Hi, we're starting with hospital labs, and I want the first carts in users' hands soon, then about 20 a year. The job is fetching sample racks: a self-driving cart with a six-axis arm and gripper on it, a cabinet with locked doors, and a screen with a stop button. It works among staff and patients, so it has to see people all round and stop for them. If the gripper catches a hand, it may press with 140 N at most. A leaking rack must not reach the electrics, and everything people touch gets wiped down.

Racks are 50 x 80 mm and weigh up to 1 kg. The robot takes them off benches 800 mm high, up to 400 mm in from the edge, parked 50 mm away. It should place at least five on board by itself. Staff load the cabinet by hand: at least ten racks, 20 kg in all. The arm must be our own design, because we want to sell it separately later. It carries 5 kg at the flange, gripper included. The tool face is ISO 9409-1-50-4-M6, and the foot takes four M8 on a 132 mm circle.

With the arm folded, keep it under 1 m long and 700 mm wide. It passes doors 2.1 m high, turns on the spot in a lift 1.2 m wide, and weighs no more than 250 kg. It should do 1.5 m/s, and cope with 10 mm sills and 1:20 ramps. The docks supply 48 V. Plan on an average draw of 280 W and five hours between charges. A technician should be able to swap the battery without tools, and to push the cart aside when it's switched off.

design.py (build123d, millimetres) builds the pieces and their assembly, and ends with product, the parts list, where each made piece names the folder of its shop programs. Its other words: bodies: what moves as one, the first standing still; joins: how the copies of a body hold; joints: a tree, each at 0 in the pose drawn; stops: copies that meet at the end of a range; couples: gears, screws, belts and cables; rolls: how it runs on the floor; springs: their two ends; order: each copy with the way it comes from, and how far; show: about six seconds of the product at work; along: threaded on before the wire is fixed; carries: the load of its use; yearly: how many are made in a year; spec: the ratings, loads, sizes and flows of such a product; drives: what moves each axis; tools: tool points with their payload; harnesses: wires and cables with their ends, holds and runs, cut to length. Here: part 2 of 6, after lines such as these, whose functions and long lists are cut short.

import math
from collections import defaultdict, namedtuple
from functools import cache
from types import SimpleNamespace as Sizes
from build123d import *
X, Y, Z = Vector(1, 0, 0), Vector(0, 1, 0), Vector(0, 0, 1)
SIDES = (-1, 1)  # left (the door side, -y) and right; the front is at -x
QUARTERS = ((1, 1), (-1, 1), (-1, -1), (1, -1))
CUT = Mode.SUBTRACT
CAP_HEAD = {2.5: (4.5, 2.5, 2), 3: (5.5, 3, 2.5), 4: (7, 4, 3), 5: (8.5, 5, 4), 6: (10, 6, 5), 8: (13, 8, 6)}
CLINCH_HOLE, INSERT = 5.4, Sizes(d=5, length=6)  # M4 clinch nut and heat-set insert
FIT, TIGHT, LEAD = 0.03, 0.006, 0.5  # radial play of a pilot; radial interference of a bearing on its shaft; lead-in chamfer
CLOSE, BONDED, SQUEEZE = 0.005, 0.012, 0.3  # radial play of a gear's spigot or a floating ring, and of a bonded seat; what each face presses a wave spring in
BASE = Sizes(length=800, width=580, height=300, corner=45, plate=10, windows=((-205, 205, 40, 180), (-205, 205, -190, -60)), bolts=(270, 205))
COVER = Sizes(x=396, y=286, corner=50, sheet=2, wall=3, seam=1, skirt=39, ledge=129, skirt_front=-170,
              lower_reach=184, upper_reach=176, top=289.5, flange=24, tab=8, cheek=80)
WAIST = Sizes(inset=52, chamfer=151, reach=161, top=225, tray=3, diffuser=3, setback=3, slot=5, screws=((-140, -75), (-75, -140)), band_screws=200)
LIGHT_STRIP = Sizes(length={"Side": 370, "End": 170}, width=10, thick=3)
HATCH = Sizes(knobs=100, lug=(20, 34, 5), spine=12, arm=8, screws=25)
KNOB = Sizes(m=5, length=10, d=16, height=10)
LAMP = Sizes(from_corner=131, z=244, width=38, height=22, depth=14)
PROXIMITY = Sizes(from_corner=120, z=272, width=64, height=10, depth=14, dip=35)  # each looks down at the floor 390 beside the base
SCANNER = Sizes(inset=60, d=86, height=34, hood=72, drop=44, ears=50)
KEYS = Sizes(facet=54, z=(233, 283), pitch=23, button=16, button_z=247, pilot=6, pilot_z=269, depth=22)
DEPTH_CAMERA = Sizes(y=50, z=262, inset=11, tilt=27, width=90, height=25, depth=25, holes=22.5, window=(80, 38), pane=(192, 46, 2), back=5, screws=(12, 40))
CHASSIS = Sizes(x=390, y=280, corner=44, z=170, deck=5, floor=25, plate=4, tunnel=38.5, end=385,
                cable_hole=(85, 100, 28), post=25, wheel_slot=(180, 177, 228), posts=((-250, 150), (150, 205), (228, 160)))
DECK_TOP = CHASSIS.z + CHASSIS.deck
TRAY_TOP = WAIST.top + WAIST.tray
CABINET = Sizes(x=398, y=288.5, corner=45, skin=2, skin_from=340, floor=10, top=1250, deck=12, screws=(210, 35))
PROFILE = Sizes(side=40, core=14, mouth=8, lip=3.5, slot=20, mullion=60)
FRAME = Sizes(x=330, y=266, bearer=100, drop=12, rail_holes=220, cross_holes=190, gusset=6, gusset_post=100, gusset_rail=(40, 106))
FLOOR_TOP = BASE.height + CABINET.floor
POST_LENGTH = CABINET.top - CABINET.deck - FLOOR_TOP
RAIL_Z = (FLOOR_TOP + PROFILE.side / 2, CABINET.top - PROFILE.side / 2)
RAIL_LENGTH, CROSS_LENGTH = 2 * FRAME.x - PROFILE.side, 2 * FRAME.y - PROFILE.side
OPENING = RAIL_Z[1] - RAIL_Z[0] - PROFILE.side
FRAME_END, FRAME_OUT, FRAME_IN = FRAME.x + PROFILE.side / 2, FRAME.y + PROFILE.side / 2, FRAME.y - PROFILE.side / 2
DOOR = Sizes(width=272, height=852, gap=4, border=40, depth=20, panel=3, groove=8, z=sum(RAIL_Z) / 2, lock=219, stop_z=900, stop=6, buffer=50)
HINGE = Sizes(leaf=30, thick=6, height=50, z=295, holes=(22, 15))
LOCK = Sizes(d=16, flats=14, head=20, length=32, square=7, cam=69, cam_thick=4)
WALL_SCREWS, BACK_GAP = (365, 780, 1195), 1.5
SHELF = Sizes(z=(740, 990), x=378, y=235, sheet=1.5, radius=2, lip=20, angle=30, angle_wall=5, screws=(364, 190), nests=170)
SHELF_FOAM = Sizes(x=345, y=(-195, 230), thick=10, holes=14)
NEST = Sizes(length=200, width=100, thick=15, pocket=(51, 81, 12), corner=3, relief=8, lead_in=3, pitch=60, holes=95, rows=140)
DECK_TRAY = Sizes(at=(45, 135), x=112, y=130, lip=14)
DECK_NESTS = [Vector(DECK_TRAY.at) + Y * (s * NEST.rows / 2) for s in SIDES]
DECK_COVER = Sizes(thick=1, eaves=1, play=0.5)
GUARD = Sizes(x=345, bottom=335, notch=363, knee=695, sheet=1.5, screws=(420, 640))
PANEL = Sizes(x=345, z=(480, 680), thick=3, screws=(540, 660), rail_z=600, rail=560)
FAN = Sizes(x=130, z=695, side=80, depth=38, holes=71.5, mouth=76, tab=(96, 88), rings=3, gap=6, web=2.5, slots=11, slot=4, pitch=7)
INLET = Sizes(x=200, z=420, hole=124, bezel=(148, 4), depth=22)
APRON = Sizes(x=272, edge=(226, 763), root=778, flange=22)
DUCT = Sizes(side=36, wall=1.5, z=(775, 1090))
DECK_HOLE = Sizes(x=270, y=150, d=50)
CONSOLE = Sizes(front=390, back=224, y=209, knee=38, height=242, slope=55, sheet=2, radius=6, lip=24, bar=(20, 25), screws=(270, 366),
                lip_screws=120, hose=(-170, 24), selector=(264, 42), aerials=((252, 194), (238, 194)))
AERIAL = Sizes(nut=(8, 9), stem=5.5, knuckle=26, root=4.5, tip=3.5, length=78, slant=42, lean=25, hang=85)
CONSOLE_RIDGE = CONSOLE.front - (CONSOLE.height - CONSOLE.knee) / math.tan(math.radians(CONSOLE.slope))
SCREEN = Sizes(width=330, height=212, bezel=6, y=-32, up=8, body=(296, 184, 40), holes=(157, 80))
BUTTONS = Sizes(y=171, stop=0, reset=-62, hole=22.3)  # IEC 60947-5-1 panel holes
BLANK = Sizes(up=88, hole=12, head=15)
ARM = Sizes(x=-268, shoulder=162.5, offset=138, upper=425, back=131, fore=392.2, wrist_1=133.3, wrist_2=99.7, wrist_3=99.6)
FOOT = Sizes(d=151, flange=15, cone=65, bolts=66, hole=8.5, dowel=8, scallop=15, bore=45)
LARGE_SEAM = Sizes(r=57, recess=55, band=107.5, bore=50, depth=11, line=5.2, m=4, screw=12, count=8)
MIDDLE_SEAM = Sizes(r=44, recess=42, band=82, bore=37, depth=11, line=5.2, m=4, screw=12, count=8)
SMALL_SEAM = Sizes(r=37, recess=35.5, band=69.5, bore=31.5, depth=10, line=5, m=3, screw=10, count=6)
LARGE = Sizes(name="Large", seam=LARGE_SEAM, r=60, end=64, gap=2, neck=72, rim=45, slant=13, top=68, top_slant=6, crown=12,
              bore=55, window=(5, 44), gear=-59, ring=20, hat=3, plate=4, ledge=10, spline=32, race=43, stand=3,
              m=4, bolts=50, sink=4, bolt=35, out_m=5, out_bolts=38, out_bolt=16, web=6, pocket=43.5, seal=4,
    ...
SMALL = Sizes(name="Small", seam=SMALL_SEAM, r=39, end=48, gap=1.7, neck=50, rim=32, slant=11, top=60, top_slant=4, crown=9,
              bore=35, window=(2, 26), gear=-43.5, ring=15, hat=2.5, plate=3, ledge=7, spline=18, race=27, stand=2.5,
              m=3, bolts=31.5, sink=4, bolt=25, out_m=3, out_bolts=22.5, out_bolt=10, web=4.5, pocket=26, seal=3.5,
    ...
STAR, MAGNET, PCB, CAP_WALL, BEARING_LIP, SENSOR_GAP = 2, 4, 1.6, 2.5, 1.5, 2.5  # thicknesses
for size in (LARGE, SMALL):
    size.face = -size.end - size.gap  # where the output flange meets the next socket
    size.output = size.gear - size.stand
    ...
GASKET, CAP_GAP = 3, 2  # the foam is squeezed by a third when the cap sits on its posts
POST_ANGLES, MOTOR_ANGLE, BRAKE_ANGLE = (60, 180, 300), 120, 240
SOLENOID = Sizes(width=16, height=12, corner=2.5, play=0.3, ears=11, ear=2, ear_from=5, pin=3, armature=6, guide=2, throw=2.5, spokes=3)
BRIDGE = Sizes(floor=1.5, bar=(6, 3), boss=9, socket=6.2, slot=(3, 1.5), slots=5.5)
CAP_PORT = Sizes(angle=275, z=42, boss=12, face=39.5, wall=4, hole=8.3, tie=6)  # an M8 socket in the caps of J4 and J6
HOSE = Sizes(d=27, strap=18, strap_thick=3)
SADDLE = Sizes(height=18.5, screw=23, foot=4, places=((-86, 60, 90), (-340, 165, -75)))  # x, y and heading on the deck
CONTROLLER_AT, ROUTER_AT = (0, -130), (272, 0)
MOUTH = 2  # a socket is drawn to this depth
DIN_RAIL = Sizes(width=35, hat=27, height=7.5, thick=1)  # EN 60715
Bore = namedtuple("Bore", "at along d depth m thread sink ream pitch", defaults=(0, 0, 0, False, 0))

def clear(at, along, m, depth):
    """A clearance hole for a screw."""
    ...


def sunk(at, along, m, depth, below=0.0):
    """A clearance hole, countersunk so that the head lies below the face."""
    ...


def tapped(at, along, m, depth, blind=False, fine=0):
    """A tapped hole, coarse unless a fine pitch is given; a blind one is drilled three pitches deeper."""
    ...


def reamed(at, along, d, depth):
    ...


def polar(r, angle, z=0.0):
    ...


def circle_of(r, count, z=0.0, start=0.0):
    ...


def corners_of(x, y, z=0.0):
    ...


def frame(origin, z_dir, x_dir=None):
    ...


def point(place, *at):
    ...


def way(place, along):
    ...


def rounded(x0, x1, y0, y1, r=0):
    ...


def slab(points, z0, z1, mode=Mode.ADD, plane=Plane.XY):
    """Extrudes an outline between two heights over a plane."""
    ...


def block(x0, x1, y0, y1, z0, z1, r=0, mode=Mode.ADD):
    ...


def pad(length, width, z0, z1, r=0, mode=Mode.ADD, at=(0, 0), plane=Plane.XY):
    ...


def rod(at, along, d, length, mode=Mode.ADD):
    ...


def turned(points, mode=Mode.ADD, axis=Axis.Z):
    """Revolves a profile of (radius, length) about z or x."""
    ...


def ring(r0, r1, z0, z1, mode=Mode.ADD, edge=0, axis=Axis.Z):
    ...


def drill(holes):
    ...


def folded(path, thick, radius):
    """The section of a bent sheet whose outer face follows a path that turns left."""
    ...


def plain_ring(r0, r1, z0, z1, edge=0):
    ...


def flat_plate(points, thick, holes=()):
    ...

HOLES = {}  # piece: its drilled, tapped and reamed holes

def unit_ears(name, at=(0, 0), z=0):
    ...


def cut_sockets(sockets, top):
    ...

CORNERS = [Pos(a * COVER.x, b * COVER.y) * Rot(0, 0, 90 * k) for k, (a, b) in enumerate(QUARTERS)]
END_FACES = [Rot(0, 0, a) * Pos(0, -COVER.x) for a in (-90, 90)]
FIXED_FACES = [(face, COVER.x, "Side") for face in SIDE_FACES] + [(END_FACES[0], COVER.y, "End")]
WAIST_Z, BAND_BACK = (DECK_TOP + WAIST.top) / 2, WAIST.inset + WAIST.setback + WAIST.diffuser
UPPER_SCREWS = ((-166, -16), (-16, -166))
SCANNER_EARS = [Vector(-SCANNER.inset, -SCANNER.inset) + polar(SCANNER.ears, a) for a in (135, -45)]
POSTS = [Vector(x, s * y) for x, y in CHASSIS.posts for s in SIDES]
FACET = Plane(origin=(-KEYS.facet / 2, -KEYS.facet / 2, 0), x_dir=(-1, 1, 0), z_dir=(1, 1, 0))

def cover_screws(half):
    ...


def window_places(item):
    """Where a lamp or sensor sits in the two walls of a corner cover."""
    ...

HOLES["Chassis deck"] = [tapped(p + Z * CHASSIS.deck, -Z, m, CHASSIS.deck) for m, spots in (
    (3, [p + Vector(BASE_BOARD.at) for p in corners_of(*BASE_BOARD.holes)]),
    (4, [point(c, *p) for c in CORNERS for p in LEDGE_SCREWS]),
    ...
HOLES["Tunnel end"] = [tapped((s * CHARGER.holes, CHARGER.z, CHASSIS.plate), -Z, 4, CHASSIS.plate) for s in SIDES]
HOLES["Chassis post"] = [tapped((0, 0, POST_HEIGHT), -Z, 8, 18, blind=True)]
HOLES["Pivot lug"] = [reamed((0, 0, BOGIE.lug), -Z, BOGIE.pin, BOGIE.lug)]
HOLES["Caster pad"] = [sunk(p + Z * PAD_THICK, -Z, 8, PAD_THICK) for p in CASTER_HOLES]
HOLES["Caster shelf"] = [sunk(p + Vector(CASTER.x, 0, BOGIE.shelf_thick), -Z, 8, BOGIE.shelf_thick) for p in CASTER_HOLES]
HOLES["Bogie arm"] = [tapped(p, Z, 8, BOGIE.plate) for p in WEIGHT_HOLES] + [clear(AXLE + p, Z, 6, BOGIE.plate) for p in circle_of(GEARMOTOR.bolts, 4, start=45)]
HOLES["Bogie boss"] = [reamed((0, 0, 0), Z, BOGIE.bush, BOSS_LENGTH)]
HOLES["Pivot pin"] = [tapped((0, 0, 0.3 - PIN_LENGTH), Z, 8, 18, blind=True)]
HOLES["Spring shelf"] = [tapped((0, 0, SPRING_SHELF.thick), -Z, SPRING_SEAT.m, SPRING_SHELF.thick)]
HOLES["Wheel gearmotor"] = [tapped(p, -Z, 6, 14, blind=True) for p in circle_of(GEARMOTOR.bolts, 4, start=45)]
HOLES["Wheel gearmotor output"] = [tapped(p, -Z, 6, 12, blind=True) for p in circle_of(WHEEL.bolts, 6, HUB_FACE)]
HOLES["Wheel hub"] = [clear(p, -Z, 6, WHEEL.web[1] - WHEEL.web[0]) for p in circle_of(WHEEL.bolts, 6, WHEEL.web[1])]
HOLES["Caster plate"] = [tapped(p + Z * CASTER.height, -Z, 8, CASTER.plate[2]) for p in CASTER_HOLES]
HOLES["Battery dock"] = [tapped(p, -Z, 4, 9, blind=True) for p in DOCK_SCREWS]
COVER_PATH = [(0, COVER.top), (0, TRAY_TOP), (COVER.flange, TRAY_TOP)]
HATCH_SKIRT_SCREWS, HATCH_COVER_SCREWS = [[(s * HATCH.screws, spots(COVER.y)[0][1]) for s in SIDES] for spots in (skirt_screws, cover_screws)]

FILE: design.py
def make_hatch_spine():
    """Makes one hatch of rear skirt, diffuser and cover, and slides into the battery's slots in deck and sensor tray."""
    half, back, shelf = CHASSIS.tunnel - 0.5, BAND_BACK + HATCH.spine, TRAY_TOP + COVER.sheet
    with BuildPart() as part:
        slab([(20, DECK_TOP), (20, DECK_TOP - HATCH.arm), (back, DECK_TOP - HATCH.arm, 3), (back, shelf + HATCH.arm, 3), (8, shelf + HATCH.arm), (8, shelf),
              (COVER.flange + 1, shelf), (COVER.flange + 1, WAIST.top), (BAND_BACK, WAIST.top), (BAND_BACK, DECK_TOP)], -half, half, plane=Plane.YZ)
        pad(2 * LIGHT_STRIP.thick + 1, LIGHT_STRIP.width + 1, -half, half, mode=CUT, at=(BAND_BACK, WAIST_Z), plane=Plane.YZ)
        for spots, z, along in ((HATCH_SKIRT_SCREWS, DECK_TOP, -Z), (HATCH_COVER_SCREWS, shelf, Z)):
            for p in spots:
                rod((*p, z), along, INSERT.d, HATCH.arm, CUT)
    return part.part


HOLES["Hatch lug"] = [tapped((0, WAIST_Z - DECK_TOP), Z, KNOB.m, HATCH.lug[2])]


def make_hatch_lug():
    width, height, thick = HATCH.lug
    return flat_plate([(-width / 2, 0), (width / 2, 0), (width / 2, height, 5), (-width / 2, height, 5)], thick, HOLES["Hatch lug"])


def strip_socket(kind):
    return Vector(LIGHT_STRIP.length[kind] / 2 - 10, 0, LIGHT_STRIP.thick)


def make_light_strip(kind):
    with BuildPart() as part:
        pad(LIGHT_STRIP.length[kind], LIGHT_STRIP.width, 0, LIGHT_STRIP.thick)
        cut_sockets({"in": (strip_socket(kind).X, 0, "JST XH 2")}, LIGHT_STRIP.thick)
    return part.part


MOUNT_SCREWS = [(s * DEPTH_CAMERA.y, DEPTH_CAMERA.screws[1]) for s in SIDES]
TRAY_SCREWS = ([point(c, *p) for c in CORNERS for p in UPPER_SCREWS] + [point(face, *p) for face, half, _ in FIXED_FACES for p in cover_screws(half)]
               + [point(END_FACES[0], *p) for p in MOUNT_SCREWS])
SCANNER_NUTS = [point(c, p) for c in CORNERS[::2] for p in SCANNER_EARS]


def make_sensor_tray():
    """The upper covers are screwed to it from the waist. Behind them, scanners and battery slide out through its slots."""
    back = WAIST.inset + 14
    opening = [point(c, *p) for c in CORNERS for p in ((-back, -WAIST.reach - 2), (-WAIST.reach - 2, -back))]
    with BuildPart() as part:
        pad(2 * COVER.x, 2 * COVER.y, 0, WAIST.tray, COVER.corner)
        slab([(p.X, p.Y, 10) for p in opening], 0, WAIST.tray, CUT)
        for c in CORNERS[::2]:
            with BuildSketch(c):
                SlotCenterPoint((0, 0), (-SCANNER.inset, -SCANNER.inset), SCANNER.hood + 2)
            extrude(amount=WAIST.tray, mode=CUT)
        block(0, COVER.x, -CHASSIS.tunnel - 1, CHASSIS.tunnel + 1, 0, WAIST.tray, mode=CUT)
        drill([clear(point(c, *p), Z, 5, WAIST.tray) for c in CORNERS for p in WAIST.screws] + [clear(p, Z, 4, WAIST.tray) for p in TRAY_SCREWS]
              + [Bore(p, Z, CLINCH_HOLE, WAIST.tray) for p in SCANNER_NUTS])
    return part.part


# The depth cameras' lenses behind the front cover, with z the way each looks: the left one up, the right one down
LENSES = [Pos(-s * DEPTH_CAMERA.y, DEPTH_CAMERA.inset, DEPTH_CAMERA.z) * Rot(90 + s * DEPTH_CAMERA.tilt, 0, 0) for s in SIDES]
DEPTH_SCREWS = [Vector(s * DEPTH_CAMERA.holes, 0, -DEPTH_CAMERA.depth) for s in SIDES]
DEPTH_LEAD = Vector(0, 0, -DEPTH_CAMERA.depth)
HOLES["Depth camera"] = [tapped(p, Z, 3, 5, blind=True) for p in DEPTH_SCREWS]


def make_depth_camera():
    with BuildPart() as part:
        pad(DEPTH_CAMERA.width, DEPTH_CAMERA.height, -DEPTH_CAMERA.depth, 0, 8)
        for x in (-25, 0, 25):  # two lenses and the projector
            rod((x, 0, 0), -Z, 10, 1, CUT)
        drill(HOLES["Depth camera"])
    return part.part


def make_camera_mount():
    """A foot on the sensor tray, with a leaning wall for each depth camera."""
    half, back, rear = DEPTH_CAMERA.holes + 8, DEPTH_CAMERA.back, WAIST.inset + 14
    reach = DEPTH_CAMERA.y + half
    with BuildPart() as part:
        for lens in LENSES:
            slab(rounded(-half, half, -60, DEPTH_CAMERA.height / 2 - 4), -DEPTH_CAMERA.depth - back, -DEPTH_CAMERA.depth, plane=Plane(lens))
        block(-reach, reach, COVER.flange + 1, rear, TRAY_TOP, TRAY_TOP + INSERT.length + 1)
        block(-reach, reach, COVER.flange + 1, rear, TRAY_TOP, COVER.top, mode=Mode.INTERSECT)
        for p in MOUNT_SCREWS:
            rod((*p, TRAY_TOP), Z, INSERT.d, INSERT.length + 1, CUT)
        for lens in LENSES:  # a notch for the camera's lead
            pad(12, DEPTH_CAMERA.height, -back, 0, 3, CUT, (0, 5), Plane(lens * Pos(DEPTH_LEAD)))
        drill([clear(point(lens, p), -way(lens, Z), 3, back) for lens in LENSES for p in DEPTH_SCREWS])
    return part.part


def make_scanner():
    """Hangs head down through the tray."""
    with BuildPart() as part:
        turned([(0, -SCANNER.drop), (SCANNER.hood / 2 - 4, -SCANNER.drop, 3), (SCANNER.hood / 2, -6), (SCANNER.hood / 2, 0), (SCANNER.d / 2, 0), (SCANNER.d / 2, SCANNER.height, 3), (0, SCANNER.height)])
        pad(2 * SCANNER.ears + 12, 16, 0, 5, 4)
        drill([clear((s * SCANNER.ears, 0, 0), Z, 4, 5) for s in SIDES])
    return part.part


def upper_cover(half, cameras=False, hatch=False):
    reach, t = half - COVER.upper_reach - COVER.seam, COVER.sheet
    with BuildPart() as part:
        slab(folded(COVER_PATH, t, t), -reach, reach, plane=Plane.YZ)
        for s in SIDES if cameras else ():
            pad(*DEPTH_CAMERA.window, -5, 5, 3, CUT, (s * DEPTH_CAMERA.y, DEPTH_CAMERA.z), Plane.XZ)
        drill([clear((*p, TRAY_TOP), Z, 4, t) for p in HATCH_COVER_SCREWS] if hatch else [Bore(Vector(*p, TRAY_TOP), Z, CLINCH_HOLE, t) for p in cover_screws(half)])
    return part.part


def make_side_cover():
    return upper_cover(COVER.x)


def make_front_cover():
    return upper_cover(COVER.y, cameras=True)


def make_rear_cover():
    return upper_cover(COVER.y, hatch=True)


def make_camera_pane():
    width, height, thick = DEPTH_CAMERA.pane
    return flat_plate(rounded(-width / 2, width / 2, -height / 2, height / 2, 3), thick)


def corner_cover(keys):
    reach, wall = COVER.upper_reach, COVER.wall
    inside = [(-wall, -KEYS.facet - wall * (math.sqrt(2) - 1)), (-KEYS.facet - wall * (math.sqrt(2) - 1), -wall)] if keys else [(-wall, -wall, COVER.corner - wall)]
    with BuildPart() as part:
        slab([(-reach, 0), (0, 0, COVER.corner), (0, -reach), (-wall, -reach), *inside, (-reach, -wall)], TRAY_TOP, COVER.top)
        block(-reach, 20 - reach, -COVER.flange, 0, TRAY_TOP, TRAY_TOP + COVER.tab)
        block(-COVER.flange, 0, -reach, 20 - reach, TRAY_TOP, TRAY_TOP + COVER.tab)
        for item in (LAMP, PROXIMITY):
            for place in window_places(item):
                pad(item.width, item.height, -wall, 0, 3, CUT, plane=Plane(place))
        if keys:
            slab(rounded(-KEYS.facet, KEYS.facet, *KEYS.z), 0, 30, CUT, FACET)
            for place, d in key_places():
                rod(place.position, -FACET.z_dir, d, wall + 1, CUT)
        drill([Bore(Vector(*p, TRAY_TOP), Z, INSERT.d, COVER.tab) for p in UPPER_SCREWS])
    return part.part


def key_places():
    """Stop, resume and power buttons, then two pilot lamps."""
    return ([(FACET.location * Pos(k * KEYS.pitch, KEYS.button_z), KEYS.button) for k in (-1, 0, 1)]
            + [(FACET.location * Pos(k * KEYS.pitch, KEYS.pilot_z), KEYS.pilot) for k in (0, 1)])


def make_corner_cover():
    return corner_cover(keys=False)


def make_control_corner():
    return corner_cover(keys=True)


def make_snap_in(item):
    """A lamp or sensor with a bezel, and a catch at each end that snaps behind the cover."""
    half, wall = item.width / 2, COVER.wall
    with BuildPart() as part:
        pad(item.width + 3, item.height + 3, 0, 1.2, 4)
        pad(item.width - 0.4, item.height - 0.4, -item.depth, 0, 3)
        for s in SIDES:
            slab([(s * (half - 0.5), -wall - 0.1), (s * (half + 0.4), -wall - 0.1), (s * (half - 0.5), -wall - 4)], -1.5, 1.5, plane=Plane.XZ)
        if item is PROXIMITY:  # its lens lies at the bottom of a slot that slants down
            pad(item.width - 8, item.height - 4, 0, item.depth, mode=CUT, plane=Plane(Pos(0, 1.5, -2.5) * Rot(item.dip, 0, 0)))
    return part.part


def make_snap_button(d):
    r = d / 2
    with BuildPart() as part:
        turned([(0, -KEYS.depth), (r - 0.2, -KEYS.depth), (r - 0.2, 0), (r + 1.5, 0), (r + 1.5, 1.5, -0.5), (r - 1, 1.5), (r - 1, 3, 1), (0, 3)])
        for s in SIDES:
            slab([(s * (r - 0.6), -COVER.wall - 0.1), (s * (r + 0.4), -COVER.wall - 0.1), (s * (r - 0.6), -COVER.wall - 4)], -0.8, 0.8, plane=Plane.XZ)
    return part.part


def make_key_switch():
    with BuildPart() as part:
        add(make_snap_button(KEYS.button))
        pad(1.5, 7, -8, 3, mode=CUT)  # keyway
    return part.part


HOLES["Top plate"] = ([sunk(p + Z * BASE.plate, -Z, 8, BASE.plate) for p in POSTS]
                      + [tapped(p, -Z, 8, BASE.plate) for p in corners_of(*BASE.bolts, BASE.plate)])


def make_top_plate():
    with BuildPart() as part:
        pad(BASE.length, BASE.width, 0, BASE.plate, BASE.corner)
        for window in BASE.windows:  # over the electrics on each side of the battery
            block(*window, 0, BASE.plate, 12, CUT)
        drill(HOLES["Top plate"])
    return part.part


# ================================================================ Cabinet

def slotted_section(width):
    """Outline and voids of the frame profile: a closed face toward -y, and 8 mm T-slots in the other three."""
    half, core, lip, wide = PROFILE.side / 2, PROFILE.core / 2, PROFILE.lip, (width - PROFILE.side) / 2
    flank = [(half, PROFILE.mouth / 2), (half - lip, PROFILE.mouth / 2), (half - lip, PROFILE.slot / 2), (core + 6, PROFILE.slot / 2), (core, core - 3)]
    slot = [(u, -v) for u, v in flank] + flank[::-1]
    right = [(half - 1.5, -half), (half, 1.5 - half), *slot, (half, half - 1.5), (half - 1.5, half)]
    points = [(u + wide, v) for u, v in right] + [(-v, u) for u, v in slot] + [(-u - wide, v) for u, v in right[::-1]]
    voids = [[(v, -u) for u, v in slot[2:-2]]]
    voids += [[(a * (wide + u), b * v) for u, v, _ in rounded(12.5, 17.5, 12.5, 17.5)] for a, b in QUARTERS]
    if wide:
        voids += [[(s * u, v) for u, v in ((13, -17), (20, -17), (20, -12), (14, -6), (14, 6), (20, 12), (20, 17), (13, 17), (13, 12), (7, 6), (7, -6), (13, -12))] for s in SIDES]
    return points, voids


def door_section():
    """Outline and voids of the door profile, with the panel's groove toward +x."""
    half, deep, groove = DOOR.border / 2, DOOR.depth / 2, DOOR.panel / 2 + 0.15
    points = [(1 - half, -deep), (half, -deep), (half, -groove), (half - DOOR.groove, -groove), (half - DOOR.groove, groove), (half, groove),
              (half, deep), (1 - half, deep), (-half, deep - 1), (-half, 1 - deep)]
    voids = [rounded(-15, -6, -7, 7), rounded(6, 17, 4, 7.5), rounded(6, 17, -7.5, -4)]
    return points, [[p[:2] for p in void] for void in voids]


def extrusion(section, z0, z1, holes):
    points, voids = section
    with BuildPart() as part:
        slab(points, z0, z1)
        for void in voids:
            slab(void, z0, z1, CUT)
        drill(holes)
    return part.part


def core_tap(z, along, m):
    """A thread across the profile's core, reached through a slot or through a hole in the closed face."""
    holes = [tapped(Z * z - along * (PROFILE.core / 2), along, m, PROFILE.core)]
    return [clear(Z * z - along * (PROFILE.side / 2), along, m, PROFILE.lip)] * (along == Y) + holes


def cross_hole(z, along):
    return [clear(Z * z - along * (PROFILE.side / 2), along, 8, PROFILE.side)]


def end_taps(length, m, depth):
    return [tapped((0, 0, s * length / 2), Z * -s, m, depth, blind=True) for s in SIDES]


HINGE_SCREWS = [a * HINGE.z + b * HINGE.holes[1] for a, b in QUARTERS]
POST_HOLES = [h for z in RAIL_Z for h in cross_hole(z, X)] + [
    h for z in (RAIL_Z[0] + FRAME.gusset_post, RAIL_Z[1] - FRAME.gusset_post, *[z - SHELF.angle / 2 for z in SHELF.z]) for h in core_tap(z, X, 6)]
HOLES["Door post"] = POST_HOLES + [h for z in HINGE_SCREWS for h in core_tap(DOOR.z + z, Y, 5)] + [h for z in GUARD.screws for h in core_tap(z, -Y, 5)]
HOLES["Back post"] = POST_HOLES + [h for z in WALL_SCREWS for h in core_tap(z, Y, 5)] + [h for z in PANEL.screws for h in core_tap(z, -Y, 5)]
HOLES["Long rail"] = end_taps(RAIL_LENGTH, 8, 24) + cross_hole(0, X) + [h for s in SIDES for h in core_tap(s * FRAME.rail_holes, X, 6)]
HOLES["Cross rail"] = [h for s in SIDES for h in cross_hole(s * FRAME.bearer, X) + core_tap(s * FRAME.cross_holes, -Y, 6)
                       + [h for a in FRAME.gusset_rail for h in core_tap(s * (FRAME.y - a), X, 6)]]
HOLES["Mullion"] = end_taps(OPENING, 8, 24) + [h for s in SIDES for h in core_tap(DOOR.stop_z - DOOR.z + s * 10, -Y, 5)]


def make_door_post():
    return extrusion(slotted_section(PROFILE.side), FLOOR_TOP, FLOOR_TOP + POST_LENGTH, HOLES["Door post"])


def make_back_post():
    return extrusion(slotted_section(PROFILE.side), FLOOR_TOP, FLOOR_TOP + POST_LENGTH, HOLES["Back post"])


def make_long_rail():
    return extrusion(slotted_section(PROFILE.side), -RAIL_LENGTH / 2, RAIL_LENGTH / 2, HOLES["Long rail"])


def make_cross_rail():
    return extrusion(slotted_section(PROFILE.side), -CROSS_LENGTH / 2, CROSS_LENGTH / 2, HOLES["Cross rail"])


def make_mullion():
    return extrusion(slotted_section(PROFILE.mullion), -OPENING / 2, OPENING / 2, HOLES["Mullion"])


# A gusset has its origin on a long rail's axis, x along the cross rail and y along the post.
GUSSET_SCREWS = [(0, FRAME.gusset_post), *[(a, FRAME.drop) for a in FRAME.gusset_rail]]
GUSSET_SPACER = (FRAME.y - CABINET.screws[0], CABINET.screws[1])
HOLES["Gusset"] = [tapped((*GUSSET_SPACER, 0), Z, 5, FRAME.gusset)]


def make_gusset():
    holes = [clear((0, 0, 0), Z, 8, FRAME.gusset), *[clear((*p, 0), Z, 6, FRAME.gusset) for p in GUSSET_SCREWS], *HOLES["Gusset"]]
    return flat_plate([(-14, -7.8, 2), (120, -7.8, 2), (120, 26, 5), (14, 114, 5), (-14, 114, 2)], FRAME.gusset, holes)


FLOOR_SCREWS = corners_of(FRAME.rail_holes, FRAME.y)
HOLES["Floor plate"] = ([sunk(p, Z, 6, CABINET.floor) for p in FLOOR_SCREWS] + [sunk((0, -FRAME.y, 0), Z, 8, CABINET.floor)]
                        + [clear(p, Z, 8, CABINET.floor) for p in corners_of(*BASE.bolts)]
                        + [tapped(p, Z, 4, CABINET.floor) for p in unit_ears("Arm controller", CONTROLLER_AT)])


def make_floor_plate():
    with BuildPart() as part:
        pad(2 * CABINET.x, 2 * CABINET.y, 0, CABINET.floor, CABINET.corner)
        for window in BASE.windows:
            block(*window, 0, CABINET.floor, 12, CUT)
        drill(HOLES["Floor plate"])
    return part.part


DECK_SCREWS = corners_of(FRAME.rail_holes, FRAME.bearer) + corners_of(FRAME.x, FRAME.cross_holes)
CONSOLE_SCREWS = [Vector(x, s * (CONSOLE.y - CONSOLE.bar[0] / 2)) for x in CONSOLE.screws for s in SIDES]
FOOT_BOLTS, FOOT_DOWELS = circle_of(FOOT.bolts, 4, start=45), circle_of(FOOT.bolts + 3.5, 2, start=90)
NEST_SCREWS = [p + X * (s * NEST.holes) for p in DECK_NESTS for s in SIDES]
SADDLES = [Pos(x, y) * Rot(0, 0, heading) for x, y, heading in SADDLE.places]
SADDLE_SCREWS, MULLION_SCREW = [point(place, 0, SADDLE.screw) for place in SADDLES], Y * -FRAME.y

HOLES["Deck"] = ([sunk(p + Z * CABINET.deck, -Z, 6, CABINET.deck) for p in DECK_SCREWS] + [clear(p, Z, 5, CABINET.deck) for p in CONSOLE_SCREWS]
                 + [tapped(p + X * ARM.x, Z, 8, CABINET.deck) for p in FOOT_BOLTS] + [reamed(p + X * ARM.x, Z, FOOT.dowel, CABINET.deck) for p in FOOT_DOWELS]
                 + [tapped(p, Z, 4, CABINET.deck) for p in NEST_SCREWS]
                 + [tapped(p, Z, 4, CABINET.deck) for p in unit_ears("Router", ROUTER_AT)] + [tapped(p, Z, 5, CABINET.deck) for p in SADDLE_SCREWS])


def make_deck():
    inset = CABINET.skin + 0.5
    with BuildPart() as part:
        pad(2 * (CABINET.x - inset), 2 * (CABINET.y - inset), 0, CABINET.deck, CABINET.corner - inset)
        for s in SIDES:  # the top rails lie flush in these notches
            pad(RAIL_LENGTH + 1, 2 * PROFILE.side + 1, 0, CABINET.deck, mode=CUT, at=(0, s * FRAME_OUT))
        rod((ARM.x, 0, 0), Z, DECK_HOLE.d, CABINET.deck, CUT)
        rod((DECK_HOLE.x, DECK_HOLE.y, 0), Z, DECK_HOLE.d, CABINET.deck, CUT)
        drill(HOLES["Deck"])
    return part.part


def make_deck_cover():
    """One sheet that can be wiped: it is bedded in sealant over the deck and the top rails' slots and seams, and laps over the walls."""
    play, half = DECK_COVER.play, CONSOLE.y + CONSOLE.sheet + DECK_COVER.play
    with BuildPart() as part:
        pad(2 * (CABINET.x + DECK_COVER.eaves), 2 * (CABINET.y + DECK_COVER.eaves), 0, DECK_COVER.thick, CABINET.corner + DECK_COVER.eaves)
        rod((ARM.x, 0, 0), Z, FOOT.d + 2 * play, DECK_COVER.thick, CUT)
        block(CONSOLE.back - CONSOLE.sheet - play, CONSOLE.front + play, -half, half, 0, DECK_COVER.thick, 1, CUT)
        drill([clear(p, Z, m, DECK_COVER.thick) for m, spots in ((4, NEST_SCREWS), (5, SADDLE_SCREWS), (8, [MULLION_SCREW])) for p in spots])
    return part.part


SKIN_SCREWS = [(s * CABINET.screws[0], z) for s in SIDES for z in (RAIL_Z[0] + CABINET.screws[1], RAIL_Z[1] - CABINET.screws[1])]
END_WALL_PATH = [(CABINET.skin_from, -CABINET.y), (CABINET.x, -CABINET.y), (CABINET.x, CABINET.y), (CABINET.skin_from, CABINET.y)]


def make_end_wall():
    with BuildPart() as part:
        slab(folded(END_WALL_PATH, CABINET.skin, CABINET.corner - CABINET.skin), FLOOR_TOP + 0.5, CABINET.top)
        drill([clear((CABINET.x, y, z), -X, 5, CABINET.skin) for y, z in SKIN_SCREWS])
    return part.part


def make_back_wall():
    half = CABINET.skin_from - 0.5
    with BuildPart() as part:
        block(-half, half, FLOOR_TOP + BACK_GAP, CABINET.top, 0, CABINET.skin, 1)
        for s in SIDES:
            pad(INLET.hole, INLET.hole, 0, CABINET.skin, 1, CUT, (s * INLET.x, INLET.z))
        with BuildSketch():  # the fans' outlets
            with Locations([(s * FAN.x, FAN.z) for s in SIDES]), GridLocations(FAN.pitch, 0, FAN.slots, 1):
                SlotOverall(FAN.mouth, FAN.slot, rotation=90)
        extrude(amount=CABINET.skin, mode=CUT)
        drill([clear((s * FRAME.x, z, 0), Z, 5, CABINET.skin) for s in SIDES for z in WALL_SCREWS])
    return part.part


def make_inlet_filter():
    (side, proud), half = INLET.bezel, INLET.hole / 2
    with BuildPart() as part:
        pad(side, side, 0, proud, 4)
        pad(INLET.hole - 0.4, INLET.hole - 0.4, -INLET.depth, 0, 2)
        pad(INLET.hole - 6, INLET.hole - 6, -INLET.depth, 0, mode=CUT)
        with BuildSketch():
            with GridLocations(0, 10, 1, 11):
                Rectangle(INLET.hole - 10, 7)
        extrude(amount=proud, mode=CUT)
        for s in SIDES:
            slab([(s * (half - 0.5), -CABINET.skin - 0.1), (s * (half + 0.6), -CABINET.skin - 0.1), (s * (half - 0.5), -CABINET.skin - 5)], -10, 10, plane=Plane.XZ)
    return part.part


DOOR_RAIL = DOOR.width - 2 * DOOR.border
DOOR_JOINT = (DOOR.height - DOOR.border) / 2
HOLES["Lock stile"] = [sunk((-DOOR.border / 2, 0, s * DOOR_JOINT), X, 5, DOOR.border) for s in SIDES]
HOLES["Hinge stile"] = HOLES["Lock stile"] + [tapped((0, -DOOR.depth / 2, z), Y, 5, 12, blind=True) for z in HINGE_SCREWS]
HOLES["Door rail"] = end_taps(DOOR_RAIL, 5, 13)


def make_hinge_stile():
    return extrusion(door_section(), -DOOR.height / 2, DOOR.height / 2, HOLES["Hinge stile"])


def make_lock_stile():
    return extrusion(door_section(), -DOOR.height / 2, DOOR.height / 2, HOLES["Lock stile"])


def make_door_rail():
    return extrusion(door_section(), -DOOR_RAIL / 2, DOOR_RAIL / 2, HOLES["Door rail"])


def make_door_panel():
    inset = DOOR.border - DOOR.groove + 0.4
    with BuildPart() as part:
        block(DOOR.gap / 2 + inset, DOOR.gap / 2 + DOOR.width - inset, inset - DOOR.height / 2, DOOR.height / 2 - inset, 0, DOOR.panel, 6)
        with BuildSketch(Pos(DOOR.lock, 0)):
            Circle(LOCK.d / 2 + 0.15)
            Rectangle(2 * LOCK.d, LOCK.flats + 0.3, mode=Mode.INTERSECT)
        extrude(amount=DOOR.panel, mode=CUT)
    return part.part


def hinge_leaf(side):
    """The frame's leaf (-1) has the outer knuckles and the pin, the door's (1) the middle knuckle."""
    half, t = HINGE.height / 2, HINGE.thick
    with BuildPart() as part:
        slab(rounded(*sorted((0, side * HINGE.leaf)), -half, half, 3), -t, 0, plane=Plane.XZ)
        rod((0, 0, -half), Z, 2 * t, HINGE.height)
        if side < 0:
            rod((0, 0, -half / 2), Z, 2 * t + 0.6, half, CUT)
            rod((0, 0, -half), Z, t, HINGE.height)
        else:
            for s in SIDES:
                rod((0, 0, s * (half / 2 - 0.05)), Z * s, 2 * t + 0.6, half, CUT)
            rod((0, 0, -half), Z, t + 0.1, HINGE.height, CUT)
        drill([sunk((side * HINGE.holes[0], 0, s * HINGE.holes[1]), Y, 5, t) for s in SIDES])
    return part.part


def make_lock_barrel():
    with BuildPart() as part:
        turned([(5.55, 0.5 - LOCK.length), (LOCK.d / 2, 0.5 - LOCK.length), (LOCK.d / 2, 0), (LOCK.head / 2, 0), (LOCK.head / 2, 6, -1.5), (5.55, 6)])
        for s in SIDES:  # flats keep it from turning in the panel
            pad(LOCK.d, 2, -LOCK.length, 0, mode=CUT, at=(0, s * (LOCK.flats / 2 + 1)))
    return part.part


HOLES["Lock plug"] = [tapped((0, 0, 0.2 - LOCK.length - LOCK.cam_thick), Z, 5, 12, blind=True)]


def make_lock_plug():
    with BuildPart() as part:
        rod((0, 0, -LOCK.length), Z, 11, LOCK.length + 6)
        pad(LOCK.square, LOCK.square, 0.2 - LOCK.length - LOCK.cam_thick, -LOCK.length, 1)
        pad(1.5, 7, -4, 6, mode=CUT)  # keyway
        drill(HOLES["Lock plug"])
    return part.part


def make_lock_cam():
    with BuildPart() as part:
        block(-10, LOCK.cam, -10, 10, 0, LOCK.cam_thick, 8)
        pad(LOCK.square + 0.2, LOCK.square + 0.2, 0, LOCK.cam_thick, 1, CUT)
    return part.part


HOLES["Door stop"] = [tapped((s * DOOR.buffer, 0, 0), Z, 4, DOOR.stop) for s in SIDES]


def make_door_stop():
    return flat_plate(rounded(-DOOR.buffer - 10, DOOR.buffer + 10, -20, 20, 8), DOOR.stop, [clear((0, s * 10, 0), Z, 5, DOOR.stop) for s in SIDES] + HOLES["Door stop"])


def make_door_buffer():
    with BuildPart() as part:
        turned([(0, -6), (2, -6), (2, 0), (7.5, 0), (7.5, PROFILE.side - DOOR.depth, 2), (0, PROFILE.side - DOOR.depth)])
    return part.part


HOLES["Shelf bearer"] = [h for s in SIDES for h in (clear((0, SHELF.angle / 2, s * FRAME.y), X, 6, SHELF.angle_wall),
                                                    tapped((SHELF.screws[0] - FRAME_END, 0, s * SHELF.screws[1]), Y, 4, SHELF.angle_wall))]
BEARER_HALF = FRAME.y + 9


def make_shelf_bearer():
    leg, wall = SHELF.angle, SHELF.angle_wall
    return extrusion(([(0, 0), (leg, 0), (leg, wall), (wall, wall), (wall, leg), (0, leg)], []), -BEARER_HALF, BEARER_HALF, HOLES["Shelf bearer"])


SHELF_NUTS = [Vector(a * SHELF.nests + b * NEST.holes, 0) for a, b in QUARTERS]


def pan(size, holes):
    """Its corners are welded tight and its screws are sealed."""
    t, bend = SHELF.sheet, SHELF.sheet + SHELF.radius

    def trough(half):
        return folded([(-half, size.lip), (-half, 0), (half, 0), (half, size.lip)], t, SHELF.radius)

    with BuildPart() as part:
        slab(trough(size.y), bend - size.x, size.x - bend, plane=Plane.YZ)
        slab(trough(size.x), bend - size.y, size.y - bend, plane=Plane.XZ)
        for s in SIDES:  # the lips meet edge to edge for the welds
            pad(2 * (size.x - t - 0.2), t, bend, size.lip, at=(0, s * (size.y - t / 2)))
            pad(t, 2 * (size.y - t - 0.2), bend, size.lip, at=(s * (size.x - t / 2), 0))
        drill(holes)
    return part.part


def make_shelf():
    """Keeps 6 litres of a spill from the electrics under it."""
    return pan(SHELF, [clear(p, Z, 4, SHELF.sheet) for p in corners_of(*SHELF.screws)] + [Bore(p, Z, CLINCH_HOLE, SHELF.sheet) for p in SHELF_NUTS])


def make_deck_tray():
    """Holds what leaks from the racks on the deck."""
    return pan(DECK_TRAY, [clear(p - Vector(DECK_TRAY.at), Z, 4, SHELF.sheet) for p in NEST_SCREWS])


def make_shelf_foam():
    """Keeps the heat of the electrics from the lower shelf."""
    return flat_plate(rounded(-SHELF_FOAM.x, SHELF_FOAM.x, *SHELF_FOAM.y, 5), SHELF_FOAM.thick, [Bore(p, Z, SHELF_FOAM.holes, SHELF_FOAM.thick) for p in SHELF_NUTS])


APRON_PATH = [APRON.edge, (FRAME_OUT, APRON.root), (FRAME_OUT, APRON.root + APRON.flange)]


def make_drip_apron():
    """Sealed to the back wall, it roofs the electrical panel and drains into the lower shelf."""
    with BuildPart() as part:
        slab(folded(APRON_PATH, SHELF.sheet, SHELF.radius), -APRON.x, APRON.x, plane=Plane.YZ)
    return part.part


GUARD_PATH = [(SHELF.z[0] - 3 - GUARD.knee - FRAME_IN, SHELF.z[0] - 3), (-FRAME_IN, GUARD.knee), (-FRAME_IN, GUARD.bottom)]
GUARD_SCREWS = [Vector(s * FRAME.x, GUARD.sheet - FRAME_IN, z) for s in SIDES for z in GUARD.screws]


def make_guard_panel():
    """Shuts the electrics off from the doors, up to the lower shelf; its top leans back from the lock cams. They are serviced with an end wall off."""
    with BuildPart() as part:
        slab(folded(GUARD_PATH, GUARD.sheet, SHELF.radius), -GUARD.x, GUARD.x, plane=Plane.YZ)
        for s in SIDES:  # room for the cross rails
            pad(PROFILE.side + 2, 10, GUARD.bottom, GUARD.notch, mode=CUT, at=(s * FRAME.x, -FRAME_IN))
        drill([clear(p, -Y, 5, GUARD.sheet) for p in GUARD_SCREWS])
    return part.part


HOLES["Rack nest"] = [sunk((s * NEST.holes, 0, NEST.thick), -Z, 4, NEST.thick) for s in SIDES]
POCKETS = [X * (k * NEST.pitch) for k in (-1, 0, 1)]
RELIEFS = [middle + p for middle in POCKETS for p in corners_of(NEST.pocket[0] / 2 - 1, NEST.pocket[1] / 2 - 1)]


def make_rack_nest():
    """Each pocket has a funnel that takes a rack 3 mm aside, and reliefs for a rack with sharp corners."""
    length, width, depth = NEST.pocket
    with BuildPart() as part:
        pad(NEST.length + 6, NEST.width, 0, NEST.thick, 8)
        for middle in POCKETS:
            pad(length, width, NEST.thick - depth, NEST.thick, NEST.corner, CUT, (middle.X, 0))
            for grow in (0, NEST.lead_in):
                with BuildSketch(Pos(middle + Z * (NEST.thick - NEST.lead_in + grow))):
                    RectangleRounded(length + 2 * grow, width + 2 * grow, NEST.corner + grow)
            loft(ruled=True, mode=CUT)
        for p in RELIEFS:
            rod(p + Z * NEST.thick, -Z, NEST.relief, depth, CUT)
        drill(HOLES["Rack nest"])
    return part.part


RAIL_SCREWS = [k * (PANEL.rail / 2 - 12) for k in (-1, 0, 1)]
FAN_SCREWS = corners_of(FAN.holes / 2, FAN.holes / 2)
HOLES["Cabinet fan"] = [tapped(p, -Z, 4, 8, blind=True) for p in FAN_SCREWS]


def make_electrical_panel():
    fans = [Vector(s * FAN.x, FAN.z) for s in SIDES]
    with BuildPart() as part:
        block(-PANEL.x, PANEL.x, *PANEL.z, 0, PANEL.thick, 5)
        for fan in fans:
            pad(*FAN.tab, 0, PANEL.thick, 5, at=(fan.X, fan.Y))
            with BuildSketch(Pos(fan)):  # rings and spokes keep fingers from the impeller
                for k in range(FAN.rings):
                    Circle(FAN.mouth / 2 - k * (FAN.gap + FAN.web))
                    Circle(FAN.mouth / 2 - k * (FAN.gap + FAN.web) - FAN.gap, mode=CUT)
                for turn in (45, 135):
                    Rectangle(FAN.side, FAN.web, rotation=turn, mode=CUT)
            extrude(amount=PANEL.thick, mode=CUT)
        drill([clear((s * FRAME.x, z, 0), Z, 5, PANEL.thick) for s in SIDES for z in PANEL.screws] + [clear(fan + p, Z, 4, PANEL.thick) for fan in fans for p in FAN_SCREWS]
              + [Bore(Vector(x, PANEL.rail_z), Z, CLINCH_HOLE, PANEL.thick) for x in RAIL_SCREWS])
    return part.part


def make_cabinet_fan():
    """The two draw about 100 m3/h through the bay, which 140 W warm by 4 K. As they suck, air leaks from the samples to the electrics and not back."""
    with BuildPart() as part:
        pad(FAN.side, FAN.side, -FAN.depth, 0, 4)
        ring(FAN.mouth / 4, FAN.mouth / 2, -FAN.depth, 0, CUT)
        for way_out in circle_of(1, 4, start=45):
            rod(Z * (2.5 - FAN.depth), way_out, 4, FAN.side / 2)
        for k in range(7):
            pad(FAN.mouth / 4 + 6, 24, -0.75, 0.75, 3, plane=Plane(Rot(0, 0, 360 * k / 7) * Pos(FAN.mouth / 4 + 4, 0, -FAN.depth / 2) * Rot(50, 0, 0)))
        drill(HOLES["Cabinet fan"])
    return part.part


def make_mounting_rail():
    edge, hat, high, t = DIN_RAIL.width / 2, DIN_RAIL.hat / 2, DIN_RAIL.height, DIN_RAIL.thick
    half = [(hat, 0), (hat, high - t), (edge, high - t), (edge, high), (hat - t, high), (hat - t, t)]
    with BuildPart() as part:
        slab(half + [(-y, z) for y, z in half[::-1]], -PANEL.rail / 2, PANEL.rail / 2, plane=Plane.YZ)
        drill([clear((x, 0, 0), Z, 4, t) for x in RAIL_SCREWS])
    return part.part


def make_cable_duct():
    """Its lips let a cable in from the side."""
    with BuildPart() as part:
        pad(DUCT.side, DUCT.side, *DUCT.z, 2)
        pad(DUCT.side - 2 * DUCT.wall, DUCT.side - 2 * DUCT.wall, *DUCT.z, mode=CUT)
        block(-3, 3, 0, DUCT.side, *DUCT.z, mode=CUT)
    return part.part


# ---- Console: heights are taken from the deck
CONSOLE_PATH = [(CONSOLE.front, 0), (CONSOLE.front, CONSOLE.knee), (CONSOLE_RIDGE, CONSOLE.height), (CONSOLE.back, CONSOLE.height)]
HOOD_PATH = [*CONSOLE_PATH, (CONSOLE.back, CONSOLE.height - CONSOLE.lip)]
SLOPE = Plane(origin=((CONSOLE.front + CONSOLE_RIDGE) / 2, 0, (CONSOLE.knee + CONSOLE.height) / 2), x_dir=Y,
              z_dir=(math.sin(math.radians(CONSOLE.slope)), 0, math.cos(math.radians(CONSOLE.slope))))
SCREEN_PLACE = SLOPE.location * Pos(SCREEN.y, SCREEN.up)
LIP_SCREWS = [Vector(CONSOLE.back, s * CONSOLE.lip_screws, CONSOLE.height - CONSOLE.lip + 7) for s in SIDES]
KNEE_SCREWS = [Vector(CONSOLE.front, s * (CONSOLE.y - CONSOLE.bar[0] / 2), CONSOLE.bar[1] / 2) for s in SIDES]
BLANK_PLACE = SLOPE.location * Pos(BUTTONS.y, BLANK.up)


def make_console_hood():
    t = CONSOLE.sheet
    with BuildPart() as part:
        slab(folded(HOOD_PATH, t, CONSOLE.radius - t), -CONSOLE.y, CONSOLE.y, plane=Plane.XZ)
        pad(SCREEN.body[0] + 2, SCREEN.body[1] + 2, -t, 0, 3, CUT, plane=Plane(SCREEN_PLACE))
        drill([clear(point(SCREEN_PLACE, p), -SLOPE.z_dir, 4, t) for p in corners_of(*SCREEN.holes)]
              + [Bore(point(SLOPE.location, BUTTONS.y, v), -SLOPE.z_dir, BUTTONS.hole, t) for v in (BUTTONS.stop, BUTTONS.reset)]
              + [Bore(p, X, CLINCH_HOLE, t) for p in LIP_SCREWS] + [clear(p, -X, 4, t) for p in KNEE_SCREWS] + [Bore(BLANK_PLACE.position, -SLOPE.z_dir, BLANK.hole, t)])
    return part.part


def console_cheek(holes):
    points = [CONSOLE_PATH[0], *[(*p, CONSOLE.radius) for p in CONSOLE_PATH[1:]], (CONSOLE.back, 0)]
    return flat_plate(points, CONSOLE.sheet, [Bore(Vector(p), Z, d, CONSOLE.sheet) for p, d in holes])


def make_left_cheek():
    return console_cheek([(CONSOLE.selector, BUTTONS.hole), *[(p, 6.5) for p in CONSOLE.aerials]])


def make_right_cheek():
    return console_cheek([(CONSOLE.aerials[0], 6.5)])


FOOT_ENDS = (CONSOLE.back, CONSOLE.front - CONSOLE.sheet)
HOLES["Console foot"] = ([tapped((x, 0, 0), Z, 5, 12, blind=True) for x in CONSOLE.screws]
                         + [tapped((x, 0, CONSOLE.bar[1] / 2), X * -s, 4, 8, blind=True) for x, s in zip(FOOT_ENDS, SIDES)])


def make_console_foot():
    width, height = CONSOLE.bar
    return flat_plate(rounded(*FOOT_ENDS, -width / 2, width / 2), height, HOLES["Console foot"])


def make_blanking_plug():
    r, t = BLANK.hole / 2, CONSOLE.sheet
    with BuildPart() as part:
        turned([(r - 1.5, 0), (r - 1.5, -t - 5), (r - 0.2, -t - 5), (r - 0.2, 0), (BLANK.head / 2, 0), (BLANK.head / 2, 2, 1.5), (0, 2), (0, 0)])
        for s in SIDES:
            slab([(s * (r - 0.6), -t - 0.1), (s * (r + 0.4), -t - 0.1), (s * (r - 0.6), -t - 4)], -0.8, 0.8, plane=Plane.XZ)
    return part.part


BACK_SCREWS = LIP_SCREWS + [Vector(CONSOLE.back, s * (CONSOLE.y - CONSOLE.bar[0] / 2), CONSOLE.bar[1] / 2) for s in SIDES]


def make_console_back():
    half, t = CONSOLE.y + CONSOLE.sheet, CONSOLE.sheet
    with BuildPart() as part:
        block(-half, half, 0.5, CONSOLE.height - CONSOLE.radius, 0, t, 2)
        rod((*CONSOLE.hose, 0), Z, 25.4, t, CUT)
        with BuildSketch(Pos(0, 150)):  # vents
            with GridLocations(14, 0, 9, 1):
                SlotOverall(50, 4, rotation=90)
        extrude(amount=t, mode=CUT)
        drill([clear((p.Y, p.Z, 0), Z, 4, t) for p in BACK_SCREWS])
    return part.part


HOLES["Touch panel"] = [Bore(p, Z, 4, 4.7, 4, 4.7) for p in corners_of(*SCREEN.holes)]
SCREEN_SOCKETS = {"power": (60, 40, "Micro-Fit 2x1"), "net": (90, 0, "RJ45")}
GLASS = (SCREEN.width - 56, SCREEN.height - 46)


def make_touch_panel():
    length, width, depth = SCREEN.body
    with BuildPart() as part:
        pad(SCREEN.width, SCREEN.height, 0, SCREEN.bezel, 5)
        chamfer(part.edges().group_by(Axis.Z)[-1], 1)
        pad(GLASS[0] + 3, GLASS[1] + 3, SCREEN.bezel - 1.5, SCREEN.bezel, mode=CUT)
        pad(length, width, -depth, 0, 3)
        cut_sockets(SCREEN_SOCKETS, MOUTH - depth)
        drill(HOLES["Touch panel"])
    return part.part


def make_touch_glass():
    with BuildPart() as part:
        pad(*GLASS, SCREEN.bezel - 1.5, SCREEN.bezel - 0.3)
    return part.part


SWITCH_DEPTH = 36


def panel_switch(head):
    """A 22 mm switch with its contacts in the barrel."""
    with BuildPart() as part:
        turned([(0, -SWITCH_DEPTH), (10, -SWITCH_DEPTH), (10, -14), (11, -14), (11, 0), (15, 0), *head])
    return part.part


def make_stop_button():
    return panel_switch([(15, 12, -1), (10, 12), (10, 20), (20, 24), (20, 38, 6), (0, 40)])


def make_reset_button():
    return panel_switch([(15, 10, -1.5), (11, 10), (11, 12, 1), (0, 12)])


def make_mode_selector():
    return panel_switch([(15, 10, -1), (13, 10), (12, 24, 3), (0, 24)])


def make_aerial(bend):
    """A whip aerial on its SMA bulkhead, bent at the knuckle toward +y."""
    (nut, height), stem, knuckle = AERIAL.nut, AERIAL.stem / 2, Pos(0, 0, AERIAL.knuckle) * Rot(-bend, 0, 0)
    with BuildPart() as whip:
        turned([(0, 0), (AERIAL.root / 2, 0), (AERIAL.tip / 2, AERIAL.length, 1.2), (0, AERIAL.length)])
    with BuildPart() as part:
        turned([(0, -10), (3.175, -10), (3.175, 0), (nut / 2, 0), (nut / 2, height), (stem, height + 3), (stem, AERIAL.knuckle), (0, AERIAL.knuckle)])
        with Locations(knuckle.position):
            Sphere(stem + 0.4)
        add(whip.part.moved(knuckle))
    return part.part


def make_hose_gland():
    with BuildPart() as part:
        turned([(9.5, -11), (12.5, -11), (12.5, 0), (18, 0), (18, 36, 3), (HOSE.d / 2, 36), (HOSE.d / 2, 4), (9.5, 4)])
    return part.part


# ================================================================ Arm

def seam_ways(seam):
    return circle_of(1, seam.count, start=180 / seam.count)


SEAM_BELOW = 0.3  # screw heads lie this far under the band


def socket_holes(seam, place):
    """Countersunk holes of a socket whose face is the xy plane of place, with z pointing out of it."""
    return [sunk(point(place, w * seam.recess - Z * seam.line), -way(place, w), seam.m, seam.recess - seam.bore, SEAM_BELOW) for w in seam_ways(seam)]


def spigot_holes(seam, place, inside):
    return [tapped(point(place, w * seam.bore - Z * seam.line), -way(place, w), seam.m, seam.bore - inside) for w in seam_ways(seam)]


def make_band(seam):
    """Its bore is 2% under the recess, so that it grips."""
    return plain_ring(seam.band / 2, seam.r + 0.5, 0.2 - seam.depth, 1)


def make_large_band():
    return make_band(LARGE_SEAM)


def make_middle_band():
    return make_band(MIDDLE_SEAM)


def make_small_band():
    return make_band(SMALL_SEAM)


FOOT_HEIGHT = ARM.shoulder + LARGE.face
HOLES["Arm foot"] = socket_holes(LARGE_SEAM, Pos(0, 0, FOOT_HEIGHT)) + [Bore(p, Z, FOOT.hole, FOOT.flange) for p in FOOT_BOLTS] + [
    reamed(p, Z, FOOT.dowel + 0.1, FOOT.flange) for p in FOOT_DOWELS]


def make_arm_foot():
    seam, top = LARGE_SEAM, FOOT_HEIGHT
    with BuildPart() as part:
        turned([(seam.bore + 3, 0, -LEAD), (FOOT.d / 2, 0, -LEAD), (FOOT.d / 2, FOOT.flange, 3), (FOOT.cone, FOOT.flange), (seam.r, top - seam.depth - 4),
                (seam.r, top - seam.depth), (seam.recess, top - seam.depth), (seam.recess, top), (seam.bore, top, -LEAD), (seam.bore, top - 20), (seam.bore + 3, top - 40)])
        for p in FOOT_BOLTS:
            rod(p + Z * (FOOT.flange - 1), Z, FOOT.scallop, top, CUT)
        drill(HOLES["Arm foot"])
    return part.part


def neck_place(length):
    return frame((length, 0, 0), X, Z)


def rim_plane(size, z=None, slant=None):
    """The slanted plane on which the cap sits; it rises toward the neck."""
    return Plane(Pos(0, 0, z or size.rim) * Rot(0, -(slant or size.slant), 0))


def housing(size):
    seam, (window_z, window) = size.seam, size.window
    ledge_top = size.seat + size.ledge
    with BuildPart() as part:
        turned([(seam.bore, 0), (seam.r, 0), (seam.r, size.neck - seam.depth), (seam.recess, size.neck - seam.depth), (seam.recess, size.neck), (seam.bore, size.neck, -LEAD),
                (seam.bore, size.neck - seam.depth - 0.5), (seam.bore - 1.5, size.neck - seam.depth - 0.5), (seam.bore - 1.5, size.neck - seam.depth - 3),
                (seam.bore + 1.5, size.neck - seam.depth - 9), (seam.bore + 1.5, 1)], axis=Axis.X)
        rod((0, 0, -size.end), Z, 2 * size.r, size.end + size.top)
        turned([(0, -size.end), (size.bore + LEAD, -size.end), (size.bore, LEAD - size.end), (size.bore, size.seat), (size.case + 0.5, size.seat),
                (size.case + 0.5, ledge_top), (size.bore, ledge_top + 0.5, 2), (size.bore, size.top), (0, size.top)], CUT)
        rod((0, 0, window_z), X, window, size.r + 0.2, CUT)  # the way for the wires
        split(bisect_by=rim_plane(size), keep=Keep.BOTTOM)
        drill(HOLES[f"{size.name} housing"])
    return part.part


def cap_body(size, inset):
    with BuildPart() as part:
        rod((0, 0, 0), Z, 2 * (size.r - inset), 2 * size.top)
        split(bisect_by=rim_plane(size, size.top - inset, size.top_slant), keep=Keep.BOTTOM)
        fillet(part.faces().sort_by(Axis.Z)[-1].edges(), size.crown - inset)
    return part.part


def post_top(size):
    return size.board_z + PCB + size.upper_post


def cap_seats(size):
    return [polar(size.posts, angle, post_top(size) + BRIDGE.floor) for angle in POST_ANGLES]


def cap(size):
    with BuildPart() as part:
        add(cap_body(size, 0))
        add(cap_body(size, CAP_WALL), mode=CUT)
        for seat in cap_seats(size):
            with BuildPart():
                rod(seat, Z, 10, size.top)
                add(cap_body(size, 1), mode=Mode.INTERSECT)
            rod(seat + Z * 2, Z, 6.6, size.top, CUT)
        split(bisect_by=rim_plane(size).offset(CAP_GAP), keep=Keep.TOP)
        drill([clear(seat, Z, 3, 2) for seat in cap_seats(size)])
    return part.part


def tube_tie(size, plug):
    return Rot(0, 0, BRAKE_ANGLE) * Pos(Vector(plug) * (size.posts / 2 / plug[0]))


def neck_tie(size, plug):
    return Pos(size.neck_bar[0], plug[1])


CAMERA_TIES = Sizes(tube=Rot(0, 0, BRAKE_ANGLE) * Pos(SMALL.posts / 2, CAP_PORT.tie), neck=Pos(SMALL.neck_bar[0], -BRIDGE.slots))


def lead_bridge(size):
    """Sits on the three posts under the cap. The leads are tied to it next to their plugs, so that no twist or pull reaches a crimp."""
    (width, thick), (x, y), posts = BRIDGE.bar, size.neck_bar, [polar(size.posts, angle) for angle in POST_ANGLES]
    path, ties = [*posts[1:], Vector(x, -y), Vector(x, y), posts[0]], [tube_tie(size, size.tube_plug), neck_tie(size, size.neck_plug)]
    if size is LARGE:
        ties += [tube_tie(size, size.tube_data), tube_tie(size, size.wrist_plug), neck_tie(size, size.neck_data)]
    else:
        ties += [CAMERA_TIES.tube, CAMERA_TIES.neck]
    with BuildPart() as part:
        with BuildSketch():
            for a, b in zip(path, path[1:]):
                SlotCenterPoint((a + b) / 2, b, width)
        extrude(amount=-thick)
        fillet(part.edges().group_by(Axis.Z)[-1], 1)
        for place in ties:
            for s in SIDES:
                pad(*BRIDGE.slot, -thick, 0, mode=CUT, at=(0, s * BRIDGE.slots / 2), plane=Plane(place))
        for p in posts:
            rod(p - Z * thick, Z, BRIDGE.boss, thick + BRIDGE.floor)
            rod(p, -Z, BRIDGE.socket, thick, CUT)
        drill([clear(p, Z, 3, BRIDGE.floor) for p in posts])
    return part.part


def gasket(size):
    stretch = 1 / math.cos(math.radians(size.slant))
    with BuildPart() as part:
        with BuildSketch():
            Ellipse((size.r - 0.2) * stretch, size.r - 0.2)
            Ellipse(size.bore * stretch, size.bore, mode=CUT)
        extrude(amount=GASKET)
    return part.part


def gear_bolts(size, z):
    return circle_of(size.bolts, size.seam.count, z, 180 / size.seam.count)


def output_bolts(size, z):
    return circle_of(size.out_bolts, size.seam.count, z)

def bearing_ring(size):
    """Outer ring of the gear's crossed roller bearing."""
    with BuildPart() as part:
        ring(size.race + 0.03, size.bore - FIT, size.gear, size.gear + size.ring)
        for p in gear_bolts(size, size.gear):
            rod(p, Z, CAP_HEAD[size.m][0] + 0.4, size.sink, CUT)
        drill([clear(p, Z, size.m, size.ring) for p in gear_bolts(size, size.gear)])
    return part.part


def flexspline(size):
    top, under, wall = size.adapter, size.gear + size.ring, 0.6
    with BuildPart() as part:
        turned([(size.spline - wall, size.gear + 1), (size.spline, size.gear + 1), (size.spline, under + 0.5), (size.race + 1, under + 0.5), (size.race + 1, under),
                (size.bore - FIT, under), (size.bore - FIT, top), (size.race + 1, top), (size.race + 1, under + 0.5 + wall), (size.spline - wall, under + 0.5 + wall)])
        drill([clear(p, Z, size.m, size.hat) for p in gear_bolts(size, under)])
    return part.part


def circular_spline(size):
    """The toothed output ring, which is also the bearing's inner race."""
    with BuildPart() as part:
        ring(size.spline + 0.05, size.race - 0.02, size.output, size.gear + size.ring - 0.5, edge=-0.3)
        drill(HOLES[f"{size.name} circular spline"])
    return part.part


def wave_generator(size):
    return plain_ring(size.bearing[0] / 2 - TIGHT, size.spline - 0.65, size.gear + 1.5, size.gear + 1.5 + size.ring / 2 - 1, -0.3)


def adapter_plate(size):
    """Holds the shaft's fixed bearing. One spigot centres it in the flexspline's rim, and another carries the motor case."""
    _, outside, _ = size.bearing
    top, boss, lip, seat = size.adapter + size.plate, outside / 2 + 3, outside / 2 - 2, outside / 2 + BONDED
    gear, motor, rim, low = size.race + 1 - CLOSE, size.stator - CLOSE, size.bore - 0.2, size.adapter - size.hat + 1.5
    with BuildPart() as part:
        turned([(seat, size.front, -0.3), (boss, size.front, -0.3), (boss, low), (gear, low, -0.2), (gear, size.adapter), (rim, size.adapter, -0.3), (rim, top, -0.3),
                (motor, top), (motor, top + BEARING_LIP, -0.3), (lip, top + BEARING_LIP), (lip, top), (seat, top)])
        drill(HOLES[f"{size.name} adapter plate"])
    return part.part


def solenoid_place(size):
    return Rot(0, 0, BRAKE_ANGLE) * Pos(size.solenoid, 0, size.case_top)


PIN_AXIS = Z * (LARGE.star_z + STAR / 2 - LARGE.case_top)
SOLENOID_SUNK = SOLENOID.height / 2 - PIN_AXIS.Z
